Hello,

We sell handling kits for a two-seat sports car and need a front coilover shock absorber for it: spring and damper in one strut, which also guides the wheel. Owners drive to the track, lap all day and drive home, so they want to change the damping from the cockpit. We expect to sell 800 struts a year. They sit near the top of the market, but price still matters.

The strut goes into a 50 mm clamp bore in the knuckle, 80 mm deep and open below. The harness connector hangs under it, up to 200 mm from the strut's end. At the top it bolts up against the tower with three M8 on a 119 mm circle, spaced 114, 105 and 141 degrees. The tower has a 66 mm centre hole and 45 mm of room above its seat. Hanging free, the strut may measure 540 mm from its lower end to the tower seat. Nothing beside the tyre may be wider than 95 mm. The limit on mass is 6.5 kg.

A corner weighs 3,000 N standing. Allow for 8,000 N in the worst bump, 3,300 N of pull, and 1,800 N sideways at the top. We need 85 mm of travel, 90 to 115 N/mm from standing height to the bump stop, and 25 mm of ride-height adjustment on the car with hand tools. The strut tilts 7 degrees each way, and its lower end turns with the steering.

The controller gives 12 V and at most 2 A. At 0.3 m/s we want at least 1,450 N in rebound on firm and at most 750 N on soft; in bump, at least 530 N and at most 400 N. If the current fails it must go firm. It should keep damping up to 1.2 m/s. Expect rain, grit, and oil from -15 to 90 °C.

You know our shop: turning and milling, with assembly by hand. There is no money for casting or forging dies.

**Design reasoning**

**Who carries the side load**

The strut is the wheel's upper guide, so 1,800 N sideways at the top matters as much as the 8,000 N along it. It is worst with the wheel hanging, when the top mount stands 216 mm above the middle of the upper guide bearing. That gives 1,800 × 216 = 389 Nm.

An ordinary upright damper takes this moment in its rod. A solid 22 mm rod sees about 370 MPa. Over 85 mm or more of travel it also pushes a lot of oil aside: 38 cm³ in 100 mm, which would nearly fill the 48 cm³ of gas I can find room for. I turn the damper upside down instead. Its tube, 40 mm outside and 34 inside, slides in two PTFE-lined bushes in the housing, bends at 131 MPa and is five times as stiff as that rod. The rod now carries only axial force, so 14 mm is enough. It is fixed to the knuckle end, where the harness is, so a lead through its 4 mm bore never has to flex with the stroke.

The housing is 42CrMo4 tube, with a plain 49.95 mm foot for the clamp and an M52 × 1.5 thread above it. Where it leaves the clamp it bends at about 121 MPa. Aluminium would flex three times as much. The bushes sit 109 mm apart between centres, in one 44 mm bore cut from the top end, with a spacer tube between them.

**Stiff when standing, still seated when hanging**

I choose 103 N/mm: 11.5 mm wire, 61 mm inside, 84 mm outside, which fits beside the tyre. The gas carries about 650 N of the standing load, so the main spring is squeezed only 23 mm, yet the wheel can drop some 72 mm from there. A single spring would come loose. One soft enough to stay seated would be far below 90 N/mm. A bought flat-wire helper of 5.5 N/mm therefore sits on top. It closes well before standing height, when the coupler between the springs meets the upper seat, and then plays no part.

The perch is an aluminium nut with ten holes for a pin spanner. A set screw presses a brass pad on the thread. One turn is 1.5 mm, and the working range is 10 mm down and 20 mm up.

**A mount that tilts and steers**

A rubber mount would be quieter but would let the wheel's angle wander under side load. I press a 20 mm spherical bearing into the top plate, against a shoulder that takes the bump load; a spiral ring takes the pull. Sinking it in the plate's boss keeps the stem's end 37 mm above the tower seat. The boss has a 5 mm root radius, so it needs 60 mm of the 66 mm hole. A needle thrust bearing under the mount lets the springs turn with the steering without winding up.

**A valve that two amps can move**

Firm without current means that the electric valve must open a bypass round the shims, not throttle the main flow. The 3,300 N pull on 754 mm² of piston ring is 44 bar. On a poppet covering 5.3 mm² that is 23 N, and a coil of this size pulls about 16 N with the valve shut and 11 N with it open (estimates). So I use a spool. Four 1.3 mm holes open sideways onto it, and its bore brings the same pressure to both ends. A light spring, about 3 N shut and 9 N open, closes it. Steady 12 V would drive 3 A through the 4 ohm coil, so the controller has to pulse it to hold 1.8 A, or 13 W.

Four 1.3 mm holes make 5.3 mm². At 640 N in rebound, 8.5 bar drives about 155 of the 226 cm³/s through them at 0.3 m/s, and the shims pass the rest. The soft setting then averages about 1,650 Ns/m, or 0.15 of critical for a 3,000 N corner. I would not go softer.

The piston has eight ports, with six shims under it for bump and twelve over it for rebound. In bump the pressure under the piston falls below the gas pressure by the drop across the piston, so I fill to 32 bar and widen the bump ports into kidneys at the shims. The 48 cm³ of nitrogen loses 15.4 cm³ to the rod in 100 mm, so its pressure rises 1.47 times.

**Making 800 a year**

With no dies, nearly all the metal is turned from bar or tube, then drilled or milled:
- **Housing, base and top cap:** turned, with their outside threads cut under size, then zinc-nickel plated with the fitted bores masked.
- **Damper tube:** threaded, honed, ground and hard-chromed. Its threads run out without a relief, to spare the wall.
- **Rod:** from hollow bar, induction hardened, ground and chromed, with soft threads.
- **Magnet parts:** low-carbon free-cutting steel, for the flux.
- **Plate, perch, seat and coupler:** anodised aluminium, with round roots at the plate's boss and the coupler's flange.
- **Shims:** laser cut from spring strip.
- **Main spring:** cold coiled, shot peened and powder coated.
- **Bump stop:** moulded foam.

Bearings, bushes, seals, helper, coil, feed-through, plug and fasteners are bought.

**Putting it together**

Bushes, spacer and wiper go into the housing from the top and the base screws in from below; collar and perch follow. The rod guide, complete with its seal, slides over the rod's cone before the valve housing is screwed on. Pole, coil and feed-through are wired on the bench and pressed in straight, so no lead is twisted. Spool, valve body, shims and piston follow. The floating piston and cap close the tube's top; it is filled with oil, the piston goes in, the guide is screwed home and nitrogen is added. The damper drops into the housing until the rod's flats find a keyway in the base, so one socket from below tightens the nut. Springs and mount come last, then the plug. The lead is tied back for shipping; on the car it goes through the clamp bore ahead of the foot.

**Check against the brief**

- **Fit:** met. 49.95 mm foot, 80 mm long; three M8 studs on the given pattern; 487 mm from foot to tower seat, or 490 with the lead's grommet, of 540; 37 mm of 45 above it; 84 mm of 95 beside the tyre. The lead is about 240 mm long, for a connector up to 200 mm away.
- **Mass:** met, 5.7 kg of 6.5.
- **Travel:** met. 98 mm free, 100 mm with the foam lightly squeezed, for 85.
- **Rate:** met, 103 N/mm, and under 4 more from the gas, within 90 to 115.
- **Ride height:** met, 30 mm for 25, with a pin spanner and a hex key.
- **Tilt and steering:** met. 8 degrees each way for 7; the thrust bearing turns freely.
- **8,000 N:** met by calculation. If the studs alone held the plate, its boss root would average 153 MPa, against about 240 MPa yield. To be load-tested.
- **3,300 N pull:** met by calculation. The rod's upper thread sees about 72 MPa from it, where an 8 mm bore thins it, and its foot nut holds 14 kN of preload. Tightening that upper thread to 25 Nm adds about 230 MPa, against at least 650 MPa yield.
- **1,800 N sideways:** static strength met by calculation. The worst place is the 14 mm stem, at 203 MPa even if the clamped spacers gave no help, against 650 MPa yield. Fatigue isn't shown: the stem's foot is a sharp corner. It needs a radius, and a sum that includes the top nut's preload.
- **Damping:** to be tested. I estimate 1,650 and 640 N in rebound, 610 and 350 N in bump.
- **Current:** open. The 1.8 A is under the 2 A limit only if the controller pulses its 12 V, which the buyer must confirm. If it can't, the coil needs at least 6 ohms when cold, and its pull worked out again. Without current the spring shuts the bypass, so it goes firm.
- **1.2 m/s:** to be tested cold. I estimate that it takes about 23 bar absolute at full droop. A 25 bar fill would hold the oil together to 1.4 m/s at 20 °C, but at -15 °C the gas would fall from 26 bar absolute to 26 × 258 / 293 = 23, and to 21 as the oil shrinks by some 4 cm³. From a 32 bar fill it falls to 33 × 258 / 293 × 48 / 52 = 27. That leaves 4 bar for the thicker oil, at some cost in seal friction.
- **Oil temperature:** the floating piston has room at both ends; to be tested.
- **Rain and grit:** a wiper, a rod scraper and filtered vents; to be tested. Blackened steel would need an oil film against rust, and rain washes that off, so the housing, base, top cap and striker screws are zinc-nickel plated; the mount's spiral ring and the perch's set screw, which plating could make brittle, are stainless steel. The mount's spherical bearing is bare steel, open to spray, and must become a sealed or stainless one.
- **Price:** not costed; the parts have to be priced for 800 a year.

Four more points stay open. With the perch at its lowest, a standing car has only 32 mm of bump travel, foam included; at its highest it has 62. We have to ask the buyer whether 32 is enough. The open valve has little force to spare: the oil jets pull it toward shut, and at 1 m/s I expect it about two-thirds open. If it isn't fully open at 0.3 m/s, it needs a softer return spring or a stronger coil. The main spring reaches about 1,070 MPa, or some 1,300 at the inside of its coils, with the perch up and the foam flat, so full-travel cycles give it a finite life, which needs a test. A broken coil could cut the tyre, so the spring must last the strut's service life in that test; if it doesn't, it needs heavier wire, and more length to keep the coils from touching, which adds mass. And the lead's grommet stands 3 mm below the foot, so the strut must not be stood on end; it needs a shipping cap, which isn't in the model yet.

The model that follows doesn't have the heavier wire or the longer spring. We can't release the strut until the stem's foot, the mount's bearing and the open points above are settled, the fill is proven cold, the spring has passed its life test and the other tests above are passed too.

design.py (build123d, millimetres) builds the pieces and their assembly, and ends with product, the parts list, where each made piece names the folder of its shop programs. Its other words: bodies: what moves as one, the first standing still; joins: how the copies of a body hold; joints: a tree, each at 0 in the pose drawn; after: joints that move first; holds_by: the pair that keeps a setting, or hand, or load; stops: copies that meet at the end of a range; followers: pushed along until they touch; springs: their two ends; cables: drawn only; order: each copy with the way it comes from, and how far; show: about six seconds of the product at work; gas: the working gas of a hot-air engine; stands: false if it is held, hung or bolted down; mounted: what a wall, door or bench holds; tube: a soft hose that may be pinched shut; part_of: the larger machine; seat: steadied by a rider; in_place: wound, tied or threaded where it sits; yearly: how many are made in a year; spec: the ratings, loads, sizes and flows of such a product. Part 1 of 2:

FILE: design.py
"""Inverted coilover strut with a solenoid bypass valve, at full droop. Each piece is built along its own z, foot to top."""
from math import acos, atan2, cos, degrees, hypot, radians, sin, tan

from build123d import *


EDGE = 0.5  # chamfer on turned edges
LEAD_IN = 2  # length of the 15 degree cones that seals and bushes pass
PLAY = 0.05  # running and slip fits, off the shaft
CHROME = 0.03  # hard chrome, on the diameter
GRIP, PRESS = 0.06, 0.03  # press fits of wrapped bushes and of solid pieces
FINE = 1  # pitch of the damper's threads, all put in with thread locker
RELIEF_W, RELIEF_CUT, RELIEF_R = 2, 1.4, 0.5  # thread reliefs: width, diameter taken off, and corner on the rod
STROKE = 100  # onto the bump stop, whose foam gives 14 more

# Housing, collar and perch
HOUSING_L, THREAD_D, THREAD_P, THREAD_TURNS, THREAD_DEPTH, THREAD_ROOT = 297, 52, 1.5, 144, 0.85, 0.4  # M52 x 1.5
CREST_D = THREAD_D - PLAY  # cut under size, so that it is 6g when plated and runs 0.1 free in the anodised nuts
FOOT_D, FOOT_L = 50 - PLAY, 80  # fits the steering knuckle's 50 mm clamp bore, which is open below; the lead goes through it ahead of the foot
HOUSING_BORE, BUSH_D, BUSH_L, BUSH_Z = 42, 44, 30, 153  # ISO 3547 bushes 40 x 44 x 30
WIPER_D, WIPER_H, SPACER_BORE = 47, 5, 41
SPACER_L = HOUSING_L - WIPER_H - 2 * BUSH_L - BUSH_Z
BASE_D, BASE_H, NUT_ROOM_D, NUT_ROOM_H = 45, 22, 26, 13  # M45 x 1.5 with thread locker
BASE_HOLE = 10.5  # lets the rod find its line: the nut is tightened with the tube pushed home
KEYWAY_L, KEYWAY_W, KEYWAY_DEPTH = 20, 12.2, 4  # takes the rod's flats, so that a through socket alone tightens the nut
BASE_RELIEF_D, BASE_RELIEF_W = 45.4, 3
VENT_D, VENT_R, VENTS, FILTER_L = 5, 17, 4, 3  # filtered vents that also take a pin spanner
COLLAR_D, COLLAR_H, NOTCHES, NOTCH_W, NOTCH_DEPTH, COLLAR_TURN = 60, 8, 6, 8, 2.5, 52  # jams on the knuckle when the foot is clamped
PERCH_D, PERCH_H, PERCH_Z, PERCH_TURN = 75, 9, 217, 61
PIN_HOLES, PIN_D, PIN_DEPTH, PIN_MOUTH = 10, 6.2, 5, 7.4  # for the 6 mm pin of a DIN 1810 B spanner
PERCH_DOWN, PERCH_UP = 10, 20  # ride height range; 3 kN then leaves 32 to 62 of bump travel with the foam
LOCK_D, LOCK_P, LOCK_L, LOCK_ANGLE, PAD_D, PAD_L = 5, 0.8, 8, 162, 4, 3

# Springs and their seats
SPIGOT_D, SPIGOT_BORE, SPIGOT_H = 59, 55, 7  # for race springs of 60 to 61 mm bore
MAIN_D, MAIN_WIRE, MAIN_COILS, MAIN_L = 84, 11.5, 4.4, 169  # 8.8 kN and 1070 MPa with the perch up and the foam squeezed flat
MAIN_FREE, HELPER_FREE = 170, 90  # at 103 and 5.5 N/mm both press with over 100 N at full droop
HELPER_R, HELPER_W, HELPER_T, HELPER_EDGE, HELPER_L, HELPER_COILS, HELPER_END = 35, 10, 3, 1, 70, 3.9, 270
MAIN_TURN, HELPER_TURN = 150, -45
FLANGE_D, FLANGE_T, COUPLER_T = 80, 3, 4
COUPLER_UP = 13  # meets the upper seat just before the helper is solid
COUPLER_BORE, COUPLER_FUNNEL, COUPLER_ROOT = 52, 5, 1.2  # thick wall and round roots at the flange
SEAT_CUP, SEAT_BOSS_D = 2, 64
HELPER_TRAVEL = HELPER_L - COUPLER_UP - SPIGOT_H

# Top mount
PLATE_D, PLATE_T, PLATE_Z = 138, 7, 480
STUD_D, STUD_L, WASHER_T, STUD_R, STUD_ANGLES = 8, 30, 1.6, 59.5, (59, 173, 278)  # the strut tower's uneven pattern
BOSS_D, BOSS_H, BOSS_ROOT, BOSS_BORE, BORE_MOUTH = 50, 23, 5, 31, 2
RACE_D, RACE_W, BALL_D, BALL_W, BALL_BORE, BALL_UP, TILT = 35, 12, 29, 16, 20, 13, 8  # ISO 12240 GE 20, pressed in
CLIP_D, CLIP_BORE, CLIP_T = 37, 30.5, 1.5  # a spiral ring, picked by thickness to leave the race no end play
THRUST_D, THRUST_H, RACE_WASHER, THRUST_SINK = 35, 4, 1, 2  # AXK 2035 with its washers, in a cup of grease
LID_D, LID_GAP, LID_RING_BORE, LID_RING_H = 44, 0.3, 37, 1.7  # the lower spacer's flange shuts that cup on an O-ring
NECK_D, SPACER_RIM, SPACER_CONE, SPACER_NOSE, UPPER_NECK = 23.5, 1.5, 3.5, 7.5, 3

# Damper tube and its ends
TUBE_D = 40
TUBE_BORE, TUBE_Z, TUBE_L = 34, 150, 281
TUBE_THREAD, TUBE_THREAD_L, TUBE_RUNOUT = 36, 12, 2  # M36 x 1; 2 kN sideways bends the 2 mm wall over it by 70 MPa
PLUG_THREAD_L, PLUG_L = 11, 22  # cap and guide inside the tube
RING_BORE, RING_CORD, RING_ROOT, RING_W, RING_IN = 30, 2, 30.8, 2.7, 4  # O-ring grooves
CAP_D, CAP_H, WAIST_Z, WAIST_R, WAIST_DEPTH = 48, 32, 9, 4, 2
PEGS, PEG_DEPTH = 4, 6  # holes for a peg socket in cap and guide; the tube is held in a split clamp
CAP_PEG_D, CAP_PEG_R, GUIDE_PEG_D = 6, 17, 4  # the cap takes 150 Nm and the guide 60
STEM_D, STEM_P, STEM_L = 14, 1.5, 61
STEM_THREAD_L, KEY_AF, KEY_DEPTH = 26, 6, 7  # an ISO 2936 key holds the stem
GAS_ROOM_D, GAS_ROOM_L, GAS_WAY_D = 25, 36, 4
GAS_SCREW_D, GAS_SCREW_L, GAS_TAP, GAS_SEAT, GAS_Z, GAS_ANGLE = 8, 8, 10, 14, 22, 225
PELLET_L, NEEDLE_D = 5, 1.5  # charged by needle through a rubber pellet, which its screw squeezes by a fifth
FLOAT_H, FLOAT_CUP, FLOAT_Z, FLOAT_COLD = 16, 13, 361, 5  # clear of post and cap with oil from -20 to 100 C
GUIDE_D, GUIDE_FLANGE, GUIDE_BORE = 39, 3, 14.5
ROD_BUSH_D, ROD_BUSH_L, SEAL_D, SEAL_H, SEAL_ROOM = 16, 12, 22, 5, 5.7
STRIKER_D, STRIKER_T, STRIKER_SCREWS, STRIKER_R = 38, 3, 4, 14.5
GLAND_L, GLAND_BORE, SCRAPER_D, SCRAPER_H = 4, 14.2, 20, 4  # the striker plate's spigot backs the seal and holds the scraper
SCREW_D, SCREW_L, SCREW_HOLE, SCREW_HEAD, SCREW_TAP, SCREW_DRILL = 3, 8, 3.4, 6.8, 7, 9  # with thread locker

# Rod and stops
ROD_D, ROD_BORE, GROMMET_D, GROMMET_L, GROMMET_T = 14, 4, 6, 5, 2
FLATS_AF, FLATS_L = 12, 5
FLOAT_TRAVEL = STROKE * (ROD_D / TUBE_BORE) ** 2  # by the oil that the rod displaces
ROD_FOOT_D, ROD_FOOT_L, UNDERCUT_D = 10, 19, 9.5  # M10 x 1; 25 Nm on its nut gives 14 kN and 270 MPa
ROD_TOP_D, ROD_TOP_L, ROD_CONE = 12, 14, 3  # the cone leads the seals on, and then seats the valve housing, at 25 Nm
FEED_D, FEED_L, FEED_RING_BORE, FEED_CORD, FEED_ROOT, FEED_GROOVE = 8, 8, 5.5, 1.5, 5.6, 2
FEED_PIN_D, FEED_PIN_R, SOLDER_ROOM_D, PIN_L, LEAD_D, LEAD_R = 0.8, 1, 5, 1.5, 1, 2
BUMP_D, BUMP_WAIST, BUMP_H, BUMP_RIBS = 30, 26, 24, 3
REBOUND_D, REBOUND_T, STOP_BORE = 28, 5, 13.5

# Solenoid valve and piston
CUP_D, CUP_L, CUP_THREAD, CUP_THREAD_L, LEAD_ROOM_D, LEAD_ROOM_H = 30, 48, 27, 9, 21, 4
CUP_BORE = CUP_THREAD - FINE
HOOK_D, HOOK_DEPTH, HOOK_Z = 4.2, 4, 8  # for the 4 mm pin of a DIN 1810 B spanner
POLE_RIM, POLE_T, POLE_D, POLE_H, POCKET_D = 25, 3, 14, 8, 7.5
CONE_BORE, CONE_TIP, CONE_H = 10.4, 11, 3  # keeps the pull nearly even over the lift
COIL_H, COIL_PIN_R, COIL_PIN_HOLE, CUSHION_BORE = 16.4, 9, 3, 18
BODY_H, POST_D, POST_L, POST_THREAD_L, GALLERY_D, GALLERY_L, STEP_Z = 14, 12, 31, 14, 10, 7, 11
METERS, METER_D, METER_LAP, INLET_DEPTH = 4, 1.3, 0.2, 8  # 5.3 mm2 when open: a sixth of critical damping at 0.2 m/s
METER_Z, LIFT = STEP_Z - METER_LAP - METER_D / 2, METER_LAP + METER_D
PLUNGER_D, PLUNGER_BORE, PLUNGER_VENT, BALANCE_D, ARMATURE_D, ARMATURE_L = 7, 5.5, 3, 2, 9.8, 12
THIMBLE_BORE, THIMBLE_FLOOR, AIR_GAP = 5.8, 1, 0.8
RETURN_D, RETURN_WIRE, RETURN_COILS, RETURN_FREE = 5.5, 0.7, 6, 10.2  # 3 N shut, 9 N open
RETURN_L = POLE_H - THIMBLE_FLOOR + AIR_GAP + LIFT
PISTON_D, PISTON_H, BAND_ROOT, BAND_W, BAND_GROOVE = 33.5, 13, 32, 6, 6.2
PORTS, PORT_D, PORT_R, SLOT_W, SLOT_DEPTH = 8, 6, 11, 6.5, 2.5
KIDNEY_W, KIDNEY_ARC = 4, 26  # mouths of the bump ports, which keep the pressure drop in bump under the gas pressure
KIDNEY_R = PORT_R + (PORT_D - KIDNEY_W) / 2
SHIMS, SHIM_T, SHIM_BORE, CLAMP_D, CLAMP_T = {"Large shim": 30, "Middle shim": 26, "Small shim": 22}, 0.2, 12.3, 15, 1
BUMP_LEAVES, REBOUND_LEAVES = 2, 4  # of each shim: about 610 and 1650 N at 0.3 m/s, or 350 and 640 with the bypass open

# Cable end, folded back and tied for shipping. On the car the tie is off, and the lead hangs from the rod's end, below the knuckle's clamp
CABLE_D, SLEEVE_D, SLEEVE_L, BOOT_D, BOOT_L = 3.3, 6, 64, 8, 5
SPLICE_L, SLEEVE_NECK_D, SLEEVE_NECK_Z = 38, 5, 46
SHANK_D, SHANK_L, SHROUD_D, SHROUD_L, RIB_W = 8.5, 13, 10, 21, 3
CABLE_ANGLE, SLEEVE_Z, SLEEVE_OUT, SLEEVE_ASIDE, SLEEVE_SKEW, SLEEVE_RISE = 50, 107, 28.15, -7, 7, 2.2
TIE_D, TIE_ALONG = 1.2, 25

# Heights above the foot
MAIN_Z = PERCH_Z + PERCH_H
COUPLER_Z = MAIN_Z + MAIN_L
HELPER_Z = COUPLER_Z + COUPLER_T
SEAT_Z = HELPER_Z + HELPER_L
THRUST_Z = SEAT_Z + FLANGE_T - THRUST_SINK
LID_Z = THRUST_Z + THRUST_H
BALL_Z = PLATE_Z + BALL_UP
CAP_Z = TUBE_Z + TUBE_L
STEM_Z = CAP_Z + CAP_H
GAS_GAP = CAP_Z - PLUG_L - FLOAT_Z - FLOAT_H  # nitrogen at 32 bar above the floating piston, oil below
STRIKER_Z = TUBE_Z - GUIDE_FLANGE - STRIKER_T
CUP_Z = TUBE_Z + PLUG_L + REBOUND_T
FEED_Z = CUP_Z + ROD_TOP_L
POLE_Z = FEED_Z + LEAD_ROOM_H
BODY_Z = CUP_Z + CUP_L
PLUNGER_Z = POLE_Z + POLE_T + POLE_H + AIR_GAP + LIFT
PISTON_Z = BODY_Z + BODY_H + CLAMP_T + BUMP_LEAVES * len(SHIMS) * SHIM_T
NUT_Z = PISTON_Z + PISTON_H + CLAMP_T + REBOUND_LEAVES * len(SHIMS) * SHIM_T
ROD_Z = BASE_H - KEYWAY_DEPTH
ROD_L = CUP_Z - ROD_Z
PLUNGER_L = BODY_Z + STEP_Z - PLUNGER_Z
BALANCE_Z = ARMATURE_L + EDGE + BALANCE_D / 2
LEAN = degrees(atan2((PLATE_D - FOOT_D) / 2, PLATE_Z))
UP = (Align.CENTER, Align.CENTER, Align.MIN)


def section(*corners):
    """Half section to revolve, from (diameter, height) corners."""
    with BuildSketch(Plane.XZ) as sketch:
        Polygon(*[(d / 2, z) for d, z in corners], align=None)
    return sketch.sketch


def ring(d, bore, z0, z1, mode=Mode.ADD):
    revolve(section((bore, z0), (d, z0), (d, z1), (bore, z1)), Axis.Z, mode=mode)


def boss(d, z0, z1):
    ring(d, 0, z0, z1)


def bore(d, z0, z1):
    ring(d, 0, z0, z1, Mode.SUBTRACT)


def lead_in(d, z, inward):
    """Opens the mouth of a bore at z, which runs up (1) or down (-1) from there."""
    revolve(section((0, z), (d + 2 * EDGE, z), (d, z + inward * LEAD_IN), (0, z + inward * LEAD_IN)), Axis.Z, mode=Mode.SUBTRACT)


def groove(root, z0, width):
    ring(2 * root, root, z0, z0 + width, Mode.SUBTRACT)


def circles(piece, *rims):
    """The circular edges at (diameter, height)."""
    return [e for e in piece.edges().filter_by(GeomType.CIRCLE) for d, z in rims if abs(2 * e.radius - d) + (e.arc_center - Vector(0, 0, z)).length < 1e-3]


def bevel(piece, size, *rims):
    chamfer(circles(piece, *rims), size)


def radial(r, z, angle=0):
    """A plane that looks outward, r from the axis."""
    return Rot(0, 0, angle) * Pos(r, 0, z) * Rot(0, 90, 0)


def drilled(d, depth):
    """What a 118 degree drill takes out below z = 0."""
    with BuildPart() as hole:
        revolve(section((0, 0), (d, 0), (d, -depth), (0, -depth - 0.3 * d)), Axis.Z)
    return hole.part


def plain_ring(d, inside, height):
    with BuildPart() as piece:
        ring(d, inside, 0, height)
    return piece.part


def make_housing_blank():
    with BuildPart() as housing:
        boss(FOOT_D, 0, HOUSING_L)
        boss(CREST_D, FOOT_L, FOOT_L + THREAD_TURNS * THREAD_P)
        bore(HOUSING_BORE, 0, HOUSING_L)
        bore(BASE_D, 0, BASE_H)
        bore(BASE_RELIEF_D, BASE_H - BASE_RELIEF_W, BASE_H)
        bore(BUSH_D, BUSH_Z, HOUSING_L)
        bore(WIPER_D, HOUSING_L - WIPER_H, HOUSING_L)
        bevel(housing, EDGE, (FOOT_D, 0), (FOOT_D, HOUSING_L), (BASE_D, 0), (BUSH_D, HOUSING_L - WIPER_H), (WIPER_D, HOUSING_L))
    return housing.part


def make_housing():
    height = THREAD_DEPTH + 0.1
    with BuildPart() as turn:
        ring(CREST_D, FOOT_D, 0, THREAD_P)
        with BuildSketch(Plane.XZ), Locations((CREST_D / 2 - THREAD_DEPTH, 0)):
            Trapezoid(THREAD_ROOT + 2 * tan(radians(30)) * height, height, 60, rotation=90, align=(Align.CENTER, Align.MAX))
        vee = sweep(path=Edge.make_helix(THREAD_P, THREAD_P, CREST_D / 2), is_frenet=True, mode=Mode.PRIVATE)
        with Locations(*[(0, 0, k * THREAD_P) for k in (-1, 0, 1)]):
            add(vee, mode=Mode.SUBTRACT)
    first, last = turn.faces().filter_by(Plane.XY).sort_by(Axis.Z)
    flanks = [f for f in turn.faces() - [first, last] if not f.is_circular_concave]
    band = [Pos(0, 0, k * THREAD_P) * f for k in range(THREAD_TURNS) for f in flanks]
    band += [first, Pos(0, 0, (THREAD_TURNS - 1) * THREAD_P) * last]
    rest = [f for f in make_housing_blank().faces() if f.bounding_box().max.X < CREST_D / 2 - EDGE]
    return Solid(Shell(rest + [Pos(0, 0, FOOT_L) * f for f in band]))


def make_base():
    with BuildPart() as base:
        boss(BASE_D, 0, BASE_H)
        bore(BASE_HOLE, 0, BASE_H)
        bore(NUT_ROOM_D, 0, NUT_ROOM_H)
        bevel(base, 2 * EDGE, (BASE_D, 0), (BASE_D, BASE_H))
        bevel(base, EDGE, (NUT_ROOM_D, 0))
        with PolarLocations(VENT_R, VENTS, 180 / VENTS):
            Hole(VENT_D / 2)
        with BuildSketch(Plane.XY.offset(BASE_H)):
            SlotOverall(KEYWAY_L, KEYWAY_W)
        extrude(amount=-KEYWAY_DEPTH, mode=Mode.SUBTRACT)
    return base.part


def make_bush_spacer():
    with BuildPart() as spacer:
        ring(BUSH_D - 2 * PLAY, SPACER_BORE, 0, SPACER_L)
    return spacer.part


def make_collar():
    with BuildPart() as collar:
        ring(COLLAR_D, THREAD_D, 0, COLLAR_H)
        bevel(collar, EDGE, (COLLAR_D, 0), (COLLAR_D, COLLAR_H))
        with BuildSketch(), PolarLocations(COLLAR_D / 2, NOTCHES):
            Rectangle(2 * NOTCH_DEPTH, NOTCH_W)
        extrude(amount=COLLAR_H, mode=Mode.SUBTRACT)
    return collar.part


def make_perch():
    with BuildPart() as perch:
        boss(PERCH_D, 0, PERCH_H)
        boss(SPIGOT_D, PERCH_H, PERCH_H + SPIGOT_H)
        bore(THREAD_D, 0, PERCH_H + SPIGOT_H)
        bevel(perch, EDGE, (PERCH_D, 0), (PERCH_D, PERCH_H), (SPIGOT_D, PERCH_H + SPIGOT_H))
        with PolarLocations(0, PIN_HOLES), Locations(radial(PERCH_D / 2, PERCH_H / 2)):
            add(drilled(PIN_D, PIN_DEPTH), mode=Mode.SUBTRACT)
            CounterSinkHole(PIN_D / 2, PIN_MOUTH / 2, PIN_DEPTH, 90)
        with Locations(radial(PERCH_D / 2, PERCH_H / 2, LOCK_ANGLE)):
            Hole(LOCK_D / 2, PERCH_D / 4)
    return perch.part


def make_lock_pad():
    with BuildPart() as pad:
        boss(PAD_D, 0, PAD_L)
    return pad.part


def make_main_spring():
    return plain_ring(MAIN_D, MAIN_D - 2 * MAIN_WIRE, MAIN_L)


def make_coupler():
    top = COUPLER_T + COUPLER_UP
    with BuildPart() as coupler:
        revolve(section((SPIGOT_BORE, -SPIGOT_H), (SPIGOT_D, -SPIGOT_H), (SPIGOT_D, top), (SPIGOT_BORE, top),
                        (COUPLER_BORE, top - COUPLER_FUNNEL), (COUPLER_BORE, COUPLER_FUNNEL - SPIGOT_H)), Axis.Z)
        ring(FLANGE_D, SPIGOT_D, 0, COUPLER_T)
        fillet(circles(coupler, (SPIGOT_D, 0), (SPIGOT_D, COUPLER_T)), COUPLER_ROOT)
        bevel(coupler, EDGE, (FLANGE_D, 0), (FLANGE_D, COUPLER_T), (SPIGOT_D, -SPIGOT_H), (SPIGOT_D, top))
    return coupler.part


def make_upper_seat():
    """The boss on its back stiffens it, and is the thrust bearing's cup."""
    lid = LID_Z - SEAT_Z
    with BuildPart() as seat:
        boss(FLANGE_D, 0, FLANGE_T)
        boss(SPIGOT_D, -SPIGOT_H, 0)
        boss(SEAT_BOSS_D, FLANGE_T, lid - LID_GAP)
        bore(SPIGOT_BORE, -SPIGOT_H, SEAT_CUP - SPIGOT_H)
        bore(BALL_BORE, -SPIGOT_H, lid)
        bore(THRUST_D + 2 * EDGE, lid - THRUST_H, lid)
        bore(LID_RING_BORE + 2 * RING_CORD, lid - LID_RING_H, lid)
        bevel(seat, EDGE, (FLANGE_D, 0), (FLANGE_D, FLANGE_T), (SPIGOT_D, -SPIGOT_H), (SEAT_BOSS_D, lid - LID_GAP), (BALL_BORE, lid - THRUST_H), (BALL_BORE, SEAT_CUP - SPIGOT_H))
    return seat.part


def make_top_plate():
    race_z = BALL_UP - RACE_W / 2
    with BuildPart() as plate:
        boss(PLATE_D, 0, PLATE_T)
        boss(BOSS_D, PLATE_T, BOSS_H)
        fillet(circles(plate, (BOSS_D, PLATE_T)), BOSS_ROOT)
        bore(BOSS_BORE, 0, BOSS_H)
        bore(RACE_D - PRESS, 0, race_z + RACE_W)
        bore(CLIP_D, race_z - CLIP_T, race_z)
        bevel(plate, EDGE, (PLATE_D, 0), (PLATE_D, PLATE_T), (BOSS_D, BOSS_H), (BOSS_BORE, BOSS_H))
        bevel(plate, BORE_MOUTH, (RACE_D - PRESS, 0))
        with Locations(*[Rot(0, 0, a) * Pos(STUD_R, 0) for a in STUD_ANGLES]):
            Hole(STUD_D / 2)
    return plate.part


def make_lower_spacer():
    """Its sleeve carries the seat and the thrust bearing; its nose enters the ball."""
    flange, ball = LID_Z - STEM_Z, BALL_Z - BALL_W / 2 - STEM_Z
    with BuildPart() as spacer:
        boss(BALL_BORE - PLAY, 0, ball + SPACER_NOSE)
        revolve(section((0, flange), (LID_D, flange), (LID_D, flange + SPACER_RIM), (NECK_D, flange + SPACER_RIM + SPACER_CONE), (NECK_D, ball), (0, ball)), Axis.Z)
        bore(STEM_D, 0, ball + SPACER_NOSE)
        bevel(spacer, EDGE, (BALL_BORE - PLAY, 0), (STEM_D, 0), (BALL_BORE - PLAY, ball + SPACER_NOSE))
    return spacer.part

def make_upper_spacer():
    with BuildPart() as spacer:
        boss(BALL_BORE - PLAY, -SPACER_NOSE, 0)
        boss(NECK_D, 0, UPPER_NECK)
        bore(STEM_D, -SPACER_NOSE, UPPER_NECK)
        bevel(spacer, EDGE, (BALL_BORE - PLAY, -SPACER_NOSE), (NECK_D, UPPER_NECK))
    return spacer.part

def make_damper_tube():
    outside, minor, plain = TUBE_D - PLAY - CHROME, TUBE_THREAD - FINE, TUBE_THREAD_L + TUBE_RUNOUT
    with BuildPart() as tube:
        ring(outside, TUBE_BORE, 0, TUBE_L)
        mouth = section((0, 0), (TUBE_THREAD, 0), (TUBE_THREAD, TUBE_THREAD_L), (minor, TUBE_THREAD_L), (minor, plain), (TUBE_BORE, plain + LEAD_IN), (0, plain + LEAD_IN))
        end = revolve(mouth, Axis.Z, mode=Mode.SUBTRACT)
        mirror(end, Plane.XY.offset(TUBE_L / 2), mode=Mode.SUBTRACT)
        revolve(section((outside - 2 * EDGE, 0), (outside + 2 * EDGE, 0), (outside + 2 * EDGE, 2 * LEAD_IN)), Axis.Z, mode=Mode.SUBTRACT)
    return tube.part


def make_top_cap():
    tip = CAP_H + STEM_L
    with BuildPart() as cap:
        boss(TUBE_BORE - 2 * PLAY, -PLUG_L, 0)
        boss(TUBE_THREAD, -PLUG_THREAD_L, 0)
        groove(TUBE_THREAD - RELIEF_CUT, -RELIEF_W, RELIEF_W)
        groove(RING_ROOT, RING_IN - PLUG_L - RING_W / 2, RING_W)
        boss(CAP_D, 0, CAP_H)
        boss(STEM_D - PLAY, CAP_H, tip)
        boss(STEM_D, tip - STEM_THREAD_L, tip)
        with Locations((0, 0, WAIST_Z)):
            Torus(CAP_D / 2 + WAIST_R - WAIST_DEPTH, WAIST_R, mode=Mode.SUBTRACT)
        bevel(cap, 2 * EDGE, (CAP_D, 0), (CAP_D, CAP_H), (STEM_D, tip))
        bevel(cap, EDGE, (TUBE_BORE - 2 * PLAY, -PLUG_L), (TUBE_THREAD, -PLUG_THREAD_L))
        with Locations(Pos(0, 0, -PLUG_L) * Rot(180, 0, 0)):
            add(drilled(GAS_ROOM_D, GAS_ROOM_L), mode=Mode.SUBTRACT)
        with Locations(radial(CAP_D / 2, GAS_Z, GAS_ANGLE)):
            add(drilled(GAS_SCREW_D - FINE, GAS_SEAT), mode=Mode.SUBTRACT)
            Hole(GAS_SCREW_D / 2, GAS_TAP)
            add(drilled(GAS_WAY_D, CAP_D / 2), mode=Mode.SUBTRACT)
        with PolarLocations(CAP_PEG_R, PEGS), Locations((0, 0, CAP_H)):
            add(drilled(CAP_PEG_D, PEG_DEPTH), mode=Mode.SUBTRACT)
        with Locations((0, 0, tip)):
            add(drilled(KEY_AF, KEY_DEPTH), mode=Mode.SUBTRACT)
        with BuildSketch(Plane.XY.offset(tip)):
            RegularPolygon(KEY_AF / 2, 6, major_radius=False)
        extrude(amount=-KEY_DEPTH, mode=Mode.SUBTRACT)
    return cap.part


def make_floating_piston():
    """The piston nut enters its cup at full bump."""
    d = TUBE_BORE - 2 * PLAY
    with BuildPart() as piston:
        boss(d, 0, FLOAT_H)
        bore(GAS_ROOM_D, 0, FLOAT_CUP)
        groove(RING_ROOT, (FLOAT_H - RING_W) / 2, RING_W)
        bevel(piston, EDGE, (d, 0), (d, FLOAT_H))
    return piston.part


def make_rod_guide():
    """A peg socket reaches through the striker plate into the holes between the screws."""
    with BuildPart() as guide:
        boss(TUBE_BORE - 2 * PLAY, 0, PLUG_L)
        boss(TUBE_THREAD, 0, PLUG_THREAD_L)
        groove(TUBE_THREAD - RELIEF_CUT, 0, RELIEF_W)
        groove(RING_ROOT, PLUG_L - RING_IN - RING_W / 2, RING_W)
        boss(GUIDE_D, -GUIDE_FLANGE, 0)
        bore(GUIDE_BORE, -GUIDE_FLANGE, PLUG_L)
        bore(ROD_BUSH_D, PLUG_L - ROD_BUSH_L, PLUG_L)
        bore(SEAL_D, -GUIDE_FLANGE, GLAND_L + SEAL_ROOM - GUIDE_FLANGE)
        lead_in(SEAL_D, -GUIDE_FLANGE, 1)
        bevel(guide, EDGE, (TUBE_BORE - 2 * PLAY, PLUG_L), (TUBE_THREAD, PLUG_THREAD_L), (GUIDE_D, -GUIDE_FLANGE), (ROD_BUSH_D, PLUG_L))
        with PolarLocations(STRIKER_R, STRIKER_SCREWS), Locations(Pos(0, 0, -GUIDE_FLANGE) * Rot(180, 0, 0)):
            add(drilled(SCREW_D - 0.5, SCREW_DRILL), mode=Mode.SUBTRACT)
            Hole(SCREW_D / 2, SCREW_TAP)
        with PolarLocations(STRIKER_R, PEGS, 180 / PEGS), Locations(Pos(0, 0, -GUIDE_FLANGE) * Rot(180, 0, 0)):
            add(drilled(GUIDE_PEG_D, PEG_DEPTH), mode=Mode.SUBTRACT)
    return guide.part


def make_striker_plate():
    """The scraper lies sunk in its face."""
    with BuildPart() as plate:
        boss(STRIKER_D, 0, STRIKER_T)
        boss(SEAL_D - PLAY, STRIKER_T, STRIKER_T + GLAND_L)
        bore(GLAND_BORE, 0, STRIKER_T + GLAND_L)
        bore(SCRAPER_D, 0, SCRAPER_H + EDGE)
        bevel(plate, EDGE, (SCRAPER_D, 0))
        with PolarLocations(STRIKER_R, STRIKER_SCREWS), Locations(Rot(180, 0, 0)):
            CounterSinkHole(SCREW_HOLE / 2, SCREW_HEAD / 2, counter_sink_angle=90)
        with PolarLocations(STRIKER_R, PEGS, 180 / PEGS):
            Hole(GUIDE_PEG_D / 2)
    return plate.part


def make_rod():
    d, neck, top, root = ROD_D - PLAY - CHROME, ROD_L + ROD_CONE, ROD_L + ROD_TOP_L, ROD_TOP_D - RELIEF_CUT
    with BuildPart() as rod:
        boss(ROD_FOOT_D, -ROD_FOOT_L, -RELIEF_W)
        boss(UNDERCUT_D, -RELIEF_W, 0)
        revolve(section((0, 0), (d, 0), (d, ROD_L), (ROD_TOP_D, neck), (ROD_TOP_D, top), (0, top)), Axis.Z)
        groove(root, neck, RELIEF_W)
        fillet(circles(rod, (UNDERCUT_D, 0), (root, neck), (root, neck + RELIEF_W)), RELIEF_R)
        bore(ROD_BORE, -ROD_FOOT_L, top)
        bore(GROMMET_D, -ROD_FOOT_L, GROMMET_L - ROD_FOOT_L)
        bore(SOLDER_ROOM_D, ROD_L, top)
        bore(FEED_D, top - FEED_L, top)
        lead_in(FEED_D, top, -1)
        bevel(rod, EDGE, (ROD_TOP_D, top), (ROD_FOOT_D, -ROD_FOOT_L))
        with BuildSketch(), PolarLocations(FLATS_AF, 2, 90):
            Rectangle(FLATS_AF, ROD_D)
        extrude(amount=FLATS_L, mode=Mode.SUBTRACT)
    return rod.part


def make_bump_stop():
    """Ribs that fold one by one, so that it stiffens as it is squeezed."""
    step = BUMP_H / BUMP_RIBS / 2
    with BuildPart() as stop:
        flank = [(BUMP_D if k % 2 else BUMP_WAIST, k * step) for k in range(2 * BUMP_RIBS + 1)]
        revolve(section((STOP_BORE, 0), *flank, (STOP_BORE, BUMP_H)), Axis.Z)
        fillet([e for e in stop.edges().filter_by(GeomType.CIRCLE) if 1 < e.arc_center.Z < BUMP_H - 1], step / 2)
    return stop.part


def make_rebound_stop():
    return plain_ring(REBOUND_D, STOP_BORE, REBOUND_T)


def make_valve_housing():
    floor = ROD_TOP_L + LEAD_ROOM_H
    with BuildPart() as cup:
        revolve(section((ROD_D - PLAY - CHROME, 0), (CUP_D, 0), (CUP_D, CUP_L), (ROD_TOP_D, CUP_L), (ROD_TOP_D, ROD_CONE)), Axis.Z)
        bore(LEAD_ROOM_D, ROD_TOP_L, CUP_L)
        bore(POLE_RIM, floor, CUP_L)
        bore(CUP_BORE, floor + POLE_T - EDGE, CUP_L)
        bore(CUP_THREAD, CUP_L - CUP_THREAD_L - RELIEF_W, CUP_L)
        bevel(cup, EDGE, (CUP_D, 0))
        with PolarLocations(0, 2), Locations(radial(CUP_D / 2, HOOK_Z)):
            add(drilled(HOOK_D, HOOK_DEPTH), mode=Mode.SUBTRACT)
    return cup.part


def make_pole():
    """Pressed into the valve housing, so that neither it nor the coil turns when the valve body is screwed in."""
    d, face = POLE_RIM + PRESS, POLE_T + POLE_H
    with BuildPart() as pole:
        boss(d, 0, POLE_T)
        boss(POLE_D, POLE_T, face)
        revolve(section((CONE_BORE, face), (POLE_D, face), (CONE_TIP, face + CONE_H), (CONE_BORE, face + CONE_H)), Axis.Z)
        bore(POCKET_D, POLE_T, face)
        bevel(pole, EDGE, (d, 0))
        with PolarLocations(COIL_PIN_R, 2):
            Hole(COIL_PIN_HOLE / 2)
    return pole.part


def make_thimble():
    """Brass, held down by the return spring; its rim stops the plunger short of the pole, so that it can't stick."""
    with BuildPart() as thimble:
        boss(POCKET_D - 2 * PLAY, 0, POLE_H + AIR_GAP)
        bore(THIMBLE_BORE, THIMBLE_FLOOR, POLE_H + AIR_GAP)
    return thimble.part


def make_valve_body():
    """Closes the flux path and carries the piston. Oil bypasses the shims through its metering holes and its post; the inlets also take a pin spanner."""
    top = BODY_H + POST_L
    with BuildPart() as body:
        boss(CUP_THREAD, -CUP_THREAD_L, 0)
        groove(CUP_THREAD - RELIEF_CUT, -RELIEF_W, RELIEF_W)
        boss(CUP_D, 0, BODY_H)
        boss(POST_D - PLAY, BODY_H, top)
        boss(POST_D, top - POST_THREAD_L, top)
        bore(PLUNGER_BORE, -CUP_THREAD_L, top)
        bore(PLUNGER_D, -CUP_THREAD_L, STEP_Z)
        bore(GALLERY_D, -CUP_THREAD_L, GALLERY_L - CUP_THREAD_L)
        bevel(body, EDGE, (CUP_THREAD, -CUP_THREAD_L), (CUP_D, BODY_H), (POST_D, top))
        with PolarLocations(0, METERS), Locations(radial(CUP_D / 2, METER_Z)):
            add(drilled(HOOK_D, INLET_DEPTH), mode=Mode.SUBTRACT)
            Hole(METER_D / 2, CUP_D / 2)
    return body.part


def make_plunger():
    """A spool: its wall covers the metering holes until the coil draws it back. Its bore brings one pressure to all its end faces."""
    with BuildPart() as plunger:
        boss(ARMATURE_D, 0, ARMATURE_L)
        boss(PLUNGER_D - PLAY, ARMATURE_L, PLUNGER_L)
        bore(PLUNGER_VENT, 0, PLUNGER_L)
        with Locations((0, 0, PLUNGER_L)):
            add(drilled(PLUNGER_BORE, PLUNGER_L - ARMATURE_L + BALANCE_D), mode=Mode.SUBTRACT)
        with Locations(radial(0, BALANCE_Z)):
            Hole(BALANCE_D / 2)
    return plunger.part


def make_return_spring():
    return plain_ring(RETURN_D, RETURN_D - 2 * RETURN_WIRE, RETURN_L)


def make_piston():
    """Alternate ports are fed by a slot in one face and shut by the shims on the other. The bump ports end in kidneys."""
    with BuildPart() as piston:
        ring(PISTON_D, POST_D, 0, PISTON_H)
        groove(BAND_ROOT, (PISTON_H - BAND_GROOVE) / 2, BAND_GROOVE)
        with PolarLocations(PORT_R, PORTS):
            Hole(PORT_D / 2)
        for z, first in ((0, 0), (PISTON_H - SLOT_DEPTH, 360 / PORTS)):
            with BuildSketch(Plane.XY.offset(z)), PolarLocations(PISTON_D / 2, PORTS // 2, first):
                SlotCenterToCenter(PISTON_D - 2 * PORT_R, SLOT_W)
            extrude(amount=SLOT_DEPTH, mode=Mode.SUBTRACT)
        with BuildSketch(), PolarLocations(0, PORTS // 2, 360 / PORTS):
            SlotArc(Edge.make_circle(KIDNEY_R, start_angle=-KIDNEY_ARC / 2, end_angle=KIDNEY_ARC / 2), KIDNEY_W)
        extrude(amount=SLOT_DEPTH, mode=Mode.SUBTRACT)
    return piston.part


def make_shim(d):
    return plain_ring(d, SHIM_BORE, SHIM_T)


def make_clamp_washer():
    return plain_ring(CLAMP_D, SHIM_BORE, CLAMP_T)


# Bought parts

def make_helper_spring():
    """Round-edged flat wire wound on edge, with a level three-quarter turn at each end, at its fitted length."""
    rise = HELPER_L - HELPER_T
    with BuildPart() as helper:
        with BuildSketch(Plane.XZ) as wire, Locations((HELPER_R, HELPER_T / 2)):
            RectangleRounded(HELPER_W, HELPER_T, HELPER_EDGE)
        sweep(path=Edge.make_helix(rise / HELPER_COILS, rise, HELPER_R, (0, 0, HELPER_T / 2)), is_frenet=True)
        revolve(Rot(0, 0, -HELPER_END) * wire.sketch, Axis.Z, HELPER_END)
        revolve(Pos(0, 0, rise) * Rot(0, 0, 360 * HELPER_COILS) * wire.sketch, Axis.Z, HELPER_END)
    return helper.part


def make_bush(inside, outside, length):
    with BuildPart() as bush:
        ring(outside + GRIP, inside, 0, length)
        bevel(bush, EDGE, (outside + GRIP, 0), (outside + GRIP, length))
    return bush.part


def make_lip_seal(shaft, seat, height):
    """A heel, with two lips that stand a little into shaft and seat."""
    wall = (seat - shaft) / 4
    with BuildPart() as seal:
        revolve(section((shaft + EDGE, 0), (seat - 2 * EDGE, 0), (seat, EDGE), (seat + EDGE, height - EDGE), (seat - wall, height), (shaft + 2 * wall, height / 2),
                        (shaft + wall, height), (shaft - 2 * EDGE, height - 2 * EDGE)), Axis.Z)
    return seal.part


def make_piston_band():
    with BuildPart() as band:
        revolve(section((BAND_ROOT, 0), (TUBE_BORE - PLAY, 0), (TUBE_BORE - PLAY, BAND_W), (BAND_ROOT, BAND_W)), Axis.Z, 359)
    return band.part


def make_bearing_race():
    with BuildPart() as race:
        boss(RACE_D, -RACE_W / 2, RACE_W / 2)
        bevel(race, EDGE, (RACE_D, -RACE_W / 2), (RACE_D, RACE_W / 2))
        Sphere(BALL_D / 2, mode=Mode.SUBTRACT)
    return race.part


def make_bearing_ball():
    with BuildPart() as ball:
        Sphere((BALL_D - PLAY) / 2)
        ring(BALL_D, BALL_BORE, -BALL_W / 2, BALL_W / 2, Mode.INTERSECT)
        bevel(ball, EDGE, (BALL_BORE, -BALL_W / 2), (BALL_BORE, BALL_W / 2))
    return ball.part


def make_circlip():
    with BuildPart() as clip:
        revolve(section((CLIP_BORE, 0), (CLIP_D, 0), (CLIP_D, CLIP_T), (CLIP_BORE, CLIP_T)), Axis.Z, 320)
    return clip.part


def make_thrust_washer():
    with BuildPart() as washer:
        ring(THRUST_D, BALL_BORE, 0, RACE_WASHER)
        bevel(washer, EDGE, (BALL_BORE, RACE_WASHER))
    return washer.part


def make_gas_screw():
    with BuildPart() as screw:
        ring(GAS_SCREW_D, NEEDLE_D, -GAS_SCREW_L, 0)
        ring(GAS_SCREW_D - 1.5 * FINE, NEEDLE_D, -GAS_TAP, 0)
        with BuildSketch():
            RegularPolygon(GAS_WAY_D / 2, 6, major_radius=False)
        extrude(amount=-GAS_WAY_D, mode=Mode.SUBTRACT)
    return screw.part


def make_coil():
    """Two spigots of its former key it to the pole and insulate its pins."""
    with BuildPart() as coil:
        ring(CUP_BORE - EDGE, POLE_D + EDGE, 0, COIL_H)
        for d, length in ((COIL_PIN_HOLE - 2 * PLAY, POLE_T), (LEAD_D, POLE_T + PIN_L)):
            with BuildSketch(), PolarLocations(COIL_PIN_R, 2):
                Circle(d / 2)
            extrude(amount=-length)
    return coil.part


def make_feed_through():
    """Plugs into the rod on an O-ring, under the pole. Its wet pins stand out sideways, toward the coil's."""
    with BuildPart() as feed:
        boss(FEED_D - PLAY, -FEED_L, LEAD_ROOM_H)
        groove(FEED_ROOT, -(FEED_L + FEED_GROOVE) / 2, FEED_GROOVE)
        with Locations(radial(0, LEAD_ROOM_H - PIN_L)):
            Cylinder(FEED_PIN_D / 2, FEED_D + 2 * PIN_L)
        with BuildSketch(Plane.XY.offset(-FEED_L)), PolarLocations(FEED_PIN_R, 2):
            Circle(FEED_PIN_D / 2)
        extrude(amount=-PIN_L)
    return feed.part


def make_grommet():
    with BuildPart() as grommet:
        ring(GROMMET_D + GROMMET_T, CABLE_D - 0.3, -GROMMET_T, 0)  # tight on the cable and in the rod
        ring(GROMMET_D + 0.3, CABLE_D - 0.3, 0, GROMMET_L)
    return grommet.part


def make_sleeve():
    with BuildPart() as sleeve:
        neck = SLEEVE_L - BOOT_L
        revolve(section((CABLE_D, 0), (SLEEVE_D, 0), (SLEEVE_D, SPLICE_L), (SLEEVE_NECK_D, SLEEVE_NECK_Z), (SLEEVE_D, neck - BOOT_L / 2),
                        (BOOT_D, neck), (BOOT_D, SLEEVE_L), (CABLE_D, SLEEVE_L)), Axis.Z)
        bore(SLEEVE_D + PLAY, neck, SLEEVE_L)
        bevel(sleeve, EDGE, (SLEEVE_D, 0))
    return sleeve.part


def make_plug():
    end = SHANK_L + SHROUD_L
    with BuildPart() as plug:
        ring(SLEEVE_D, CABLE_D, -BOOT_L, 0)
        boss(SHANK_D, 0, SHANK_L)
        boss(SHROUD_D, SHANK_L, end)
        with Locations(Rot(0, 0, 45) * Pos(SHROUD_D / 2 - RIB_W / 3, 0, SHANK_L)):
            Box(RIB_W, RIB_W, SHROUD_L, align=UP)
        with Locations(Rot(0, 0, 45) * Pos(SHANK_D / 2 - RIB_W / 3, 0)):
            Box(RIB_W, RIB_W, SHANK_L, align=UP)
        bore(SHROUD_D - 2, end - SHANK_L, end)
        with BuildSketch(Plane.XY.offset(end - SHANK_L)), PolarLocations(LEAD_R, 2):
            Circle(LEAD_D / 2)
        extrude(amount=SHANK_L / 2)
    return plug.part


def make_tie(reach):
    """One taut turn round the housing and round the sleeve, whose centre is at x = reach."""
    big, small = (CREST_D + TIE_D) / 2, (SLEEVE_D + TIE_D) / 2 + PLAY
    angle = degrees(acos((big - small) / reach))
    with BuildPart() as tie:
        with BuildLine() as loop:
            back = CenterArc((0, 0), big, angle, 360 - 2 * angle)
            front = CenterArc((reach, 0), small, -angle, 2 * angle)
            Line(back @ 1, front @ 0)
            Line(front @ 1, back @ 0)
        with BuildSketch(back ^ 0):
            Circle(TIE_D / 2)
        sweep(path=loop.wire())
    return tie.part


POSE = Plane((PLATE_Z / 2, 0, FOOT_D / 2 * cos(radians(LEAN))), (0, -1, 0), (-cos(radians(LEAN)), 0, sin(radians(LEAN)))).location
FLIP = Rot(180, 0, 0)


def at(z, turn=0, r=0):
    """A place on the strut: height above the foot, angle about the axis, radius."""
    return POSE * Rot(0, 0, turn) * Pos(r, 0, z)


def way(place, sign=1):
    return list(place.z_axis.direction * sign)


def spot(z, turn=0, r=0):
    return list(at(z, turn, r).position)


SLEEVE = at(SLEEVE_Z, CABLE_ANGLE, SLEEVE_OUT) * Pos(0, SLEEVE_ASIDE) * Rot(-SLEEVE_SKEW, SLEEVE_RISE, 0)
TIED = (POSE.inverse() * SLEEVE * Pos(0, 0, TIE_ALONG)).position
PAD = at(PERCH_Z, PERCH_TURN) * radial(CREST_D / 2, PERCH_H / 2, LOCK_ANGLE)
GAS_PORT = at(CAP_Z) * radial(CAP_D / 2, GAS_Z, GAS_ANGLE)

def leaves(size):
    """Places of the large, middle or small shims (0, 1, 2): under the piston for bump, then over it for rebound."""
    stacks = ((at(PISTON_Z) * FLIP, BUMP_LEAVES), (at(PISTON_Z + PISTON_H), REBOUND_LEAVES))
    return [face * Pos(0, 0, (size * count + k) * SHIM_T) for face, count in stacks for k in range(count)]


# Standard parts

def make_screw(d, length, head, key):
    """head: (diameter, height) corners of the head, from the bearing face up."""
    top = head[-1][1]
    with BuildPart() as screw:
        revolve(section((0, -length), (d - 0.15 * d, -length), (d, 0.075 * d - length), *head, (0, top)), Axis.Z)
        with BuildSketch(Plane.XY.offset(top)):
            RegularPolygon(key / 2, 6, major_radius=False)
        extrude(amount=-0.6 * key, mode=Mode.SUBTRACT)
    return screw.part


def make_stud():
    with BuildPart() as stud:
        with BuildSketch(Plane.XZ):
            with BuildLine():
                Polyline((2.8, 4.4), (0, 4.4), (0, -STUD_L), (3.4, -STUD_L), (STUD_D / 2, 0.6 - STUD_L), (STUD_D / 2, 0), (7, 0), (7, 0.7))
                RadiusArc((7, 0.7), (2.8, 4.4), -7)
            make_face()
        revolve(axis=Axis.Z)
        with BuildSketch(Plane.XY.offset(4.4)):
            RegularPolygon(2.5, 6, major_radius=False)
        extrude(amount=-3, mode=Mode.SUBTRACT)
    return stud.part


def make_nut(d, flats, height, collar=0):
    with BuildPart() as nut:
        with BuildSketch():
            RegularPolygon(flats / 2, 6, major_radius=False)
        extrude(amount=height)
        revolve(section((d, 0), (flats, 0), (1.2 * flats, d / 8), (1.2 * flats, height - d / 8), (flats, height), (d, height)), Axis.Z, mode=Mode.INTERSECT)
        if collar:
            revolve(section((d, height), (0.94 * flats, height), (0.8 * flats, height + collar), (d, height + collar)), Axis.Z)
    return nut.part


def make_o_ring(inside, cord=RING_CORD):
    with BuildPart() as o_ring:
        Torus((inside + cord) / 2, cord / 2)
    return o_ring.part


if __name__ == "__main__":
    stud, stud_nut, washer = make_stud(), make_nut(STUD_D, 13, 6.8, 2.4), plain_ring(16, 8.4, WASHER_T)
    striker_screw = make_screw(SCREW_D, SCREW_L, [(SCREW_D, -1.86), (6.72, 0)], 2)
    bush, o_ring, clamp = make_bush(TUBE_D, BUSH_D, BUSH_L), make_o_ring(RING_BORE), make_clamp_washer()
    vent_filter = plain_ring(VENT_D + PRESS, 0, FILTER_L)
    large, middle, small = [make_shim(d) for d in SHIMS.values()]
    assembly = Compound(children=[
        at(PLATE_Z) * make_top_plate(),  # Top plate-1
        *[at(PLATE_Z - WASHER_T, a, STUD_R) * FLIP * stud for a in STUD_ANGLES],  # Stud
        *[at(PLATE_Z - WASHER_T, a, STUD_R) * washer for a in STUD_ANGLES],  # Stud washer
        *[at(PLATE_Z + PLATE_T, a, STUD_R) * stud_nut for a in STUD_ANGLES],  # Stud nut
        at(BALL_Z) * make_bearing_race(),  # Bearing race-1
        at(BALL_Z) * make_bearing_ball(),  # Bearing ball-1
        at(BALL_Z - RACE_W / 2 - CLIP_T) * make_circlip(),  # Circlip-1
        at(BALL_Z + BALL_W / 2) * make_upper_spacer(),  # Upper spacer-1
        at(BALL_Z + BALL_W / 2 + UPPER_NECK) * make_nut(STEM_D, 21, 12.8, 4.2),  # Top nut-1
        at(STEM_Z) * make_lower_spacer(),  # Lower spacer-1
        at(LID_Z - RACE_WASHER) * make_thrust_washer(),  # Thrust race-1
        at(THRUST_Z) * plain_ring(THRUST_D, BALL_BORE, THRUST_H - RACE_WASHER),  # Thrust needles-1
        at(LID_Z - LID_RING_H / 2) * make_o_ring(LID_RING_BORE),  # Thrust seal-1
        at(SEAT_Z) * make_upper_seat(),  # Upper seat-1
        at(HELPER_Z, HELPER_TURN) * make_helper_spring(),  # Helper spring-1
        at(COUPLER_Z) * make_coupler(),  # Coupler-1
        at(MAIN_Z, MAIN_TURN) * make_main_spring(),  # Main spring-1
        at(PERCH_Z, PERCH_TURN) * make_perch(),  # Perch-1
        PAD * make_lock_pad(),  # Lock pad-1
        PAD * Pos(0, 0, PAD_L + LOCK_L) * make_screw(LOCK_D, LOCK_L, [(LOCK_D, 0)], 2.5),  # Lock screw-1
        at(0) * make_housing(),  # Housing-1
        at(FOOT_L, COLLAR_TURN) * make_collar(),  # Collar-1
        at(0) * make_base(),  # Base-1
        *[at(BASE_H - FILTER_L, (k + 0.5) * 360 / VENTS, VENT_R) * vent_filter for k in range(VENTS)],  # Vent filter
        *[at(z) * bush for z in (BUSH_Z, BUSH_Z + BUSH_L + SPACER_L)],  # Guide bush
        at(BUSH_Z + BUSH_L) * make_bush_spacer(),  # Bush spacer-1
        at(HOUSING_L - WIPER_H) * make_lip_seal(TUBE_D, WIPER_D, WIPER_H),  # Wiper-1
        at(TUBE_Z) * make_damper_tube(),  # Damper tube-1
        at(CAP_Z) * make_top_cap(),  # Top cap-1
        GAS_PORT * Pos(0, 0, PELLET_L - GAS_SEAT) * drilled(GAS_SCREW_D - FINE, PELLET_L),  # Gas pellet-1
        GAS_PORT * make_gas_screw(),  # Gas screw-1
        at(FLOAT_Z) * make_floating_piston(),  # Floating piston-1
        *[at(z) * o_ring for z in (TUBE_Z + PLUG_L - RING_IN, FLOAT_Z + FLOAT_H / 2, CAP_Z - PLUG_L + RING_IN)],  # O-ring
        at(TUBE_Z) * make_rod_guide(),  # Rod guide-1
        at(TUBE_Z + PLUG_L - ROD_BUSH_L) * make_bush(ROD_D, ROD_BUSH_D, ROD_BUSH_L),  # Rod bush-1
        at(TUBE_Z - GUIDE_FLANGE + GLAND_L) * make_lip_seal(ROD_D, SEAL_D, SEAL_H),  # Rod seal-1
        at(STRIKER_Z) * make_striker_plate(),  # Striker plate-1
        at(STRIKER_Z + SCRAPER_H + EDGE) * FLIP * make_lip_seal(ROD_D, SCRAPER_D, SCRAPER_H),  # Rod scraper-1
        *[at(STRIKER_Z, k * 360 / STRIKER_SCREWS, STRIKER_R) * FLIP * striker_screw for k in range(STRIKER_SCREWS)],  # Striker screw
        at(ROD_Z) * make_rod(),  # Rod-1
        at(NUT_ROOM_H) * FLIP * make_nut(ROD_FOOT_D, 16, 8.4, 3),  # Bottom nut-1
        at(BASE_H) * make_bump_stop(),  # Bump stop-1
        at(CUP_Z - REBOUND_T) * make_rebound_stop(),  # Rebound stop-1
        at(CUP_Z) * make_valve_housing(),  # Valve housing-1
        at(FEED_Z) * make_feed_through(),  # Feed-through-1
        at(FEED_Z - FEED_L / 2) * make_o_ring(FEED_RING_BORE, FEED_CORD),  # Feed-through seal-1
        at(POLE_Z) * make_pole(),  # Pole-1
        at(POLE_Z + POLE_T) * make_coil(),  # Coil-1
        at((POLE_Z + POLE_T + COIL_H + BODY_Z - CUP_THREAD_L) / 2) * make_o_ring(CUSHION_BORE),  # Coil cushion-1
        at(POLE_Z + POLE_T) * make_thimble(),  # Thimble-1
        at(PLUNGER_Z - RETURN_L) * make_return_spring(),  # Return spring-1
        at(PLUNGER_Z) * make_plunger(),  # Plunger-1
        at(BODY_Z) * make_valve_body(),  # Valve body-1
        at(PISTON_Z) * make_piston(),  # Piston-1
        at(PISTON_Z + (PISTON_H - BAND_W) / 2) * make_piston_band(),  # Piston band-1
        *[place * large for place in leaves(0)],  # Large shim
        *[place * middle for place in leaves(1)],  # Middle shim
        *[place * small for place in leaves(2)],  # Small shim
        *[at(z) * clamp for z in (BODY_Z + BODY_H, NUT_Z - CLAMP_T)],  # Clamp washer
        at(NUT_Z) * make_nut(POST_D, 18, 10.8),  # Piston nut-1
        at(ROD_Z - ROD_FOOT_L) * make_grommet(),  # Grommet-1
        SLEEVE * make_sleeve(),  # Shrink sleeve-1
        SLEEVE * Pos(0, 0, SLEEVE_L) * make_plug(),  # Plug-1
        at(TIED.Z, degrees(atan2(TIED.Y, TIED.X))) * make_tie(hypot(TIED.X, TIED.Y)),  # Tie-1
    ])

ORANGE, BLACK, STEEL = "#d9822b anodised aluminium", "#22222a anodised aluminium", "steel"
ALU, HARD_ALU, CRMO, MILD = "aluminium 6061-T6", "aluminium 7075-T6", "alloy steel 42CrMo4", "free-cutting steel 11SMnPb30"
PLATED = "zinc steel"  # zinc-nickel, with the fitted bores masked
OUT, IN = way(POSE), way(POSE, -1)
LOCK_THREAD = {"male": False, "d": LOCK_D, "pitch": LOCK_P, "from": list(radial(PERCH_D / 2, PERCH_H / 2, LOCK_ANGLE).position),
               "to": list(radial(THREAD_D / 2, PERCH_H / 2, LOCK_ANGLE).position)}
BUMP_STACK = [f"{name}-{k + 1}" for name in SHIMS for k in range(BUMP_LEAVES)]
REBOUND_STACK = [f"{name}-{BUMP_LEAVES + k + 1}" for name in SHIMS for k in range(REBOUND_LEAVES)]


def thread(male, d, pitch, z0, z1):
    return {"male": male, "d": d, "pitch": pitch, "from": [0, 0, z0], "to": [0, 0, z1]}


def made(name, material, finish, *threads, **more):
    return {name: {"folder": name.lower().replace(" ", "_"), "material": material, "finish": finish, "threads": list(threads), **more}}


def bought(name, what, finish, material, *threads, **more):
    return {name: {"bought": what, "finish": finish, "material": material, "threads": list(threads), **more}}


def put(copies, side, travel, **more):
    return {"put": copies if isinstance(copies, list) else [copies], "from": side, "travel": travel, **more}


def all_of(name, count):
    return [f"{name}-{k + 1}" for k in range(count)]


def cable_at(z, turn, r, outward=0, upward=1):
    return ["housing", spot(z, turn, r), list(at(z, turn).x_axis.direction * outward + Vector(OUT) * upward)]


product = {
    "name": "Inverted coilover strut with solenoid damping valve", "yearly": 800, "part_of": "car", "stands": False,
    "mounted": ["Top plate-1"],  # the strut tower goes between plate and stud nuts; the foot moves with the knuckle
    "pieces": {
        **made("Top plate", ALU, ORANGE),
        **made("Upper seat", HARD_ALU, "#d2551e anodised aluminium"),
        **made("Perch", ALU, ORANGE, thread(False, THREAD_D, THREAD_P, 0, PERCH_H + SPIGOT_H), LOCK_THREAD),
        **made("Coupler", HARD_ALU, BLACK),
        **made("Collar", HARD_ALU, BLACK, thread(False, THREAD_D, THREAD_P, 0, COLLAR_H)),
        **made("Main spring", "spring steel", "#f0302c paint"),  # 54SiCr6 at 1950 MPa, shot peened and preset
        **made("Lock pad", "brass C360", "brass"),
        **made("Housing", CRMO, PLATED, thread(True, THREAD_D, THREAD_P, FOOT_L, HOUSING_L),
               thread(False, BASE_D, THREAD_P, 0, BASE_H)),
        **made("Base", CRMO, PLATED, thread(True, BASE_D, THREAD_P, 0, BASE_H)),
        **made("Bush spacer", ALU, "aluminium"),
        **made("Lower spacer", CRMO, "zinc steel"),
        **made("Upper spacer", CRMO, "zinc steel"),
        **made("Damper tube", CRMO, "chrome", thread(False, TUBE_THREAD, FINE, 0, TUBE_THREAD_L), thread(False, TUBE_THREAD, FINE, TUBE_L - TUBE_THREAD_L, TUBE_L)),
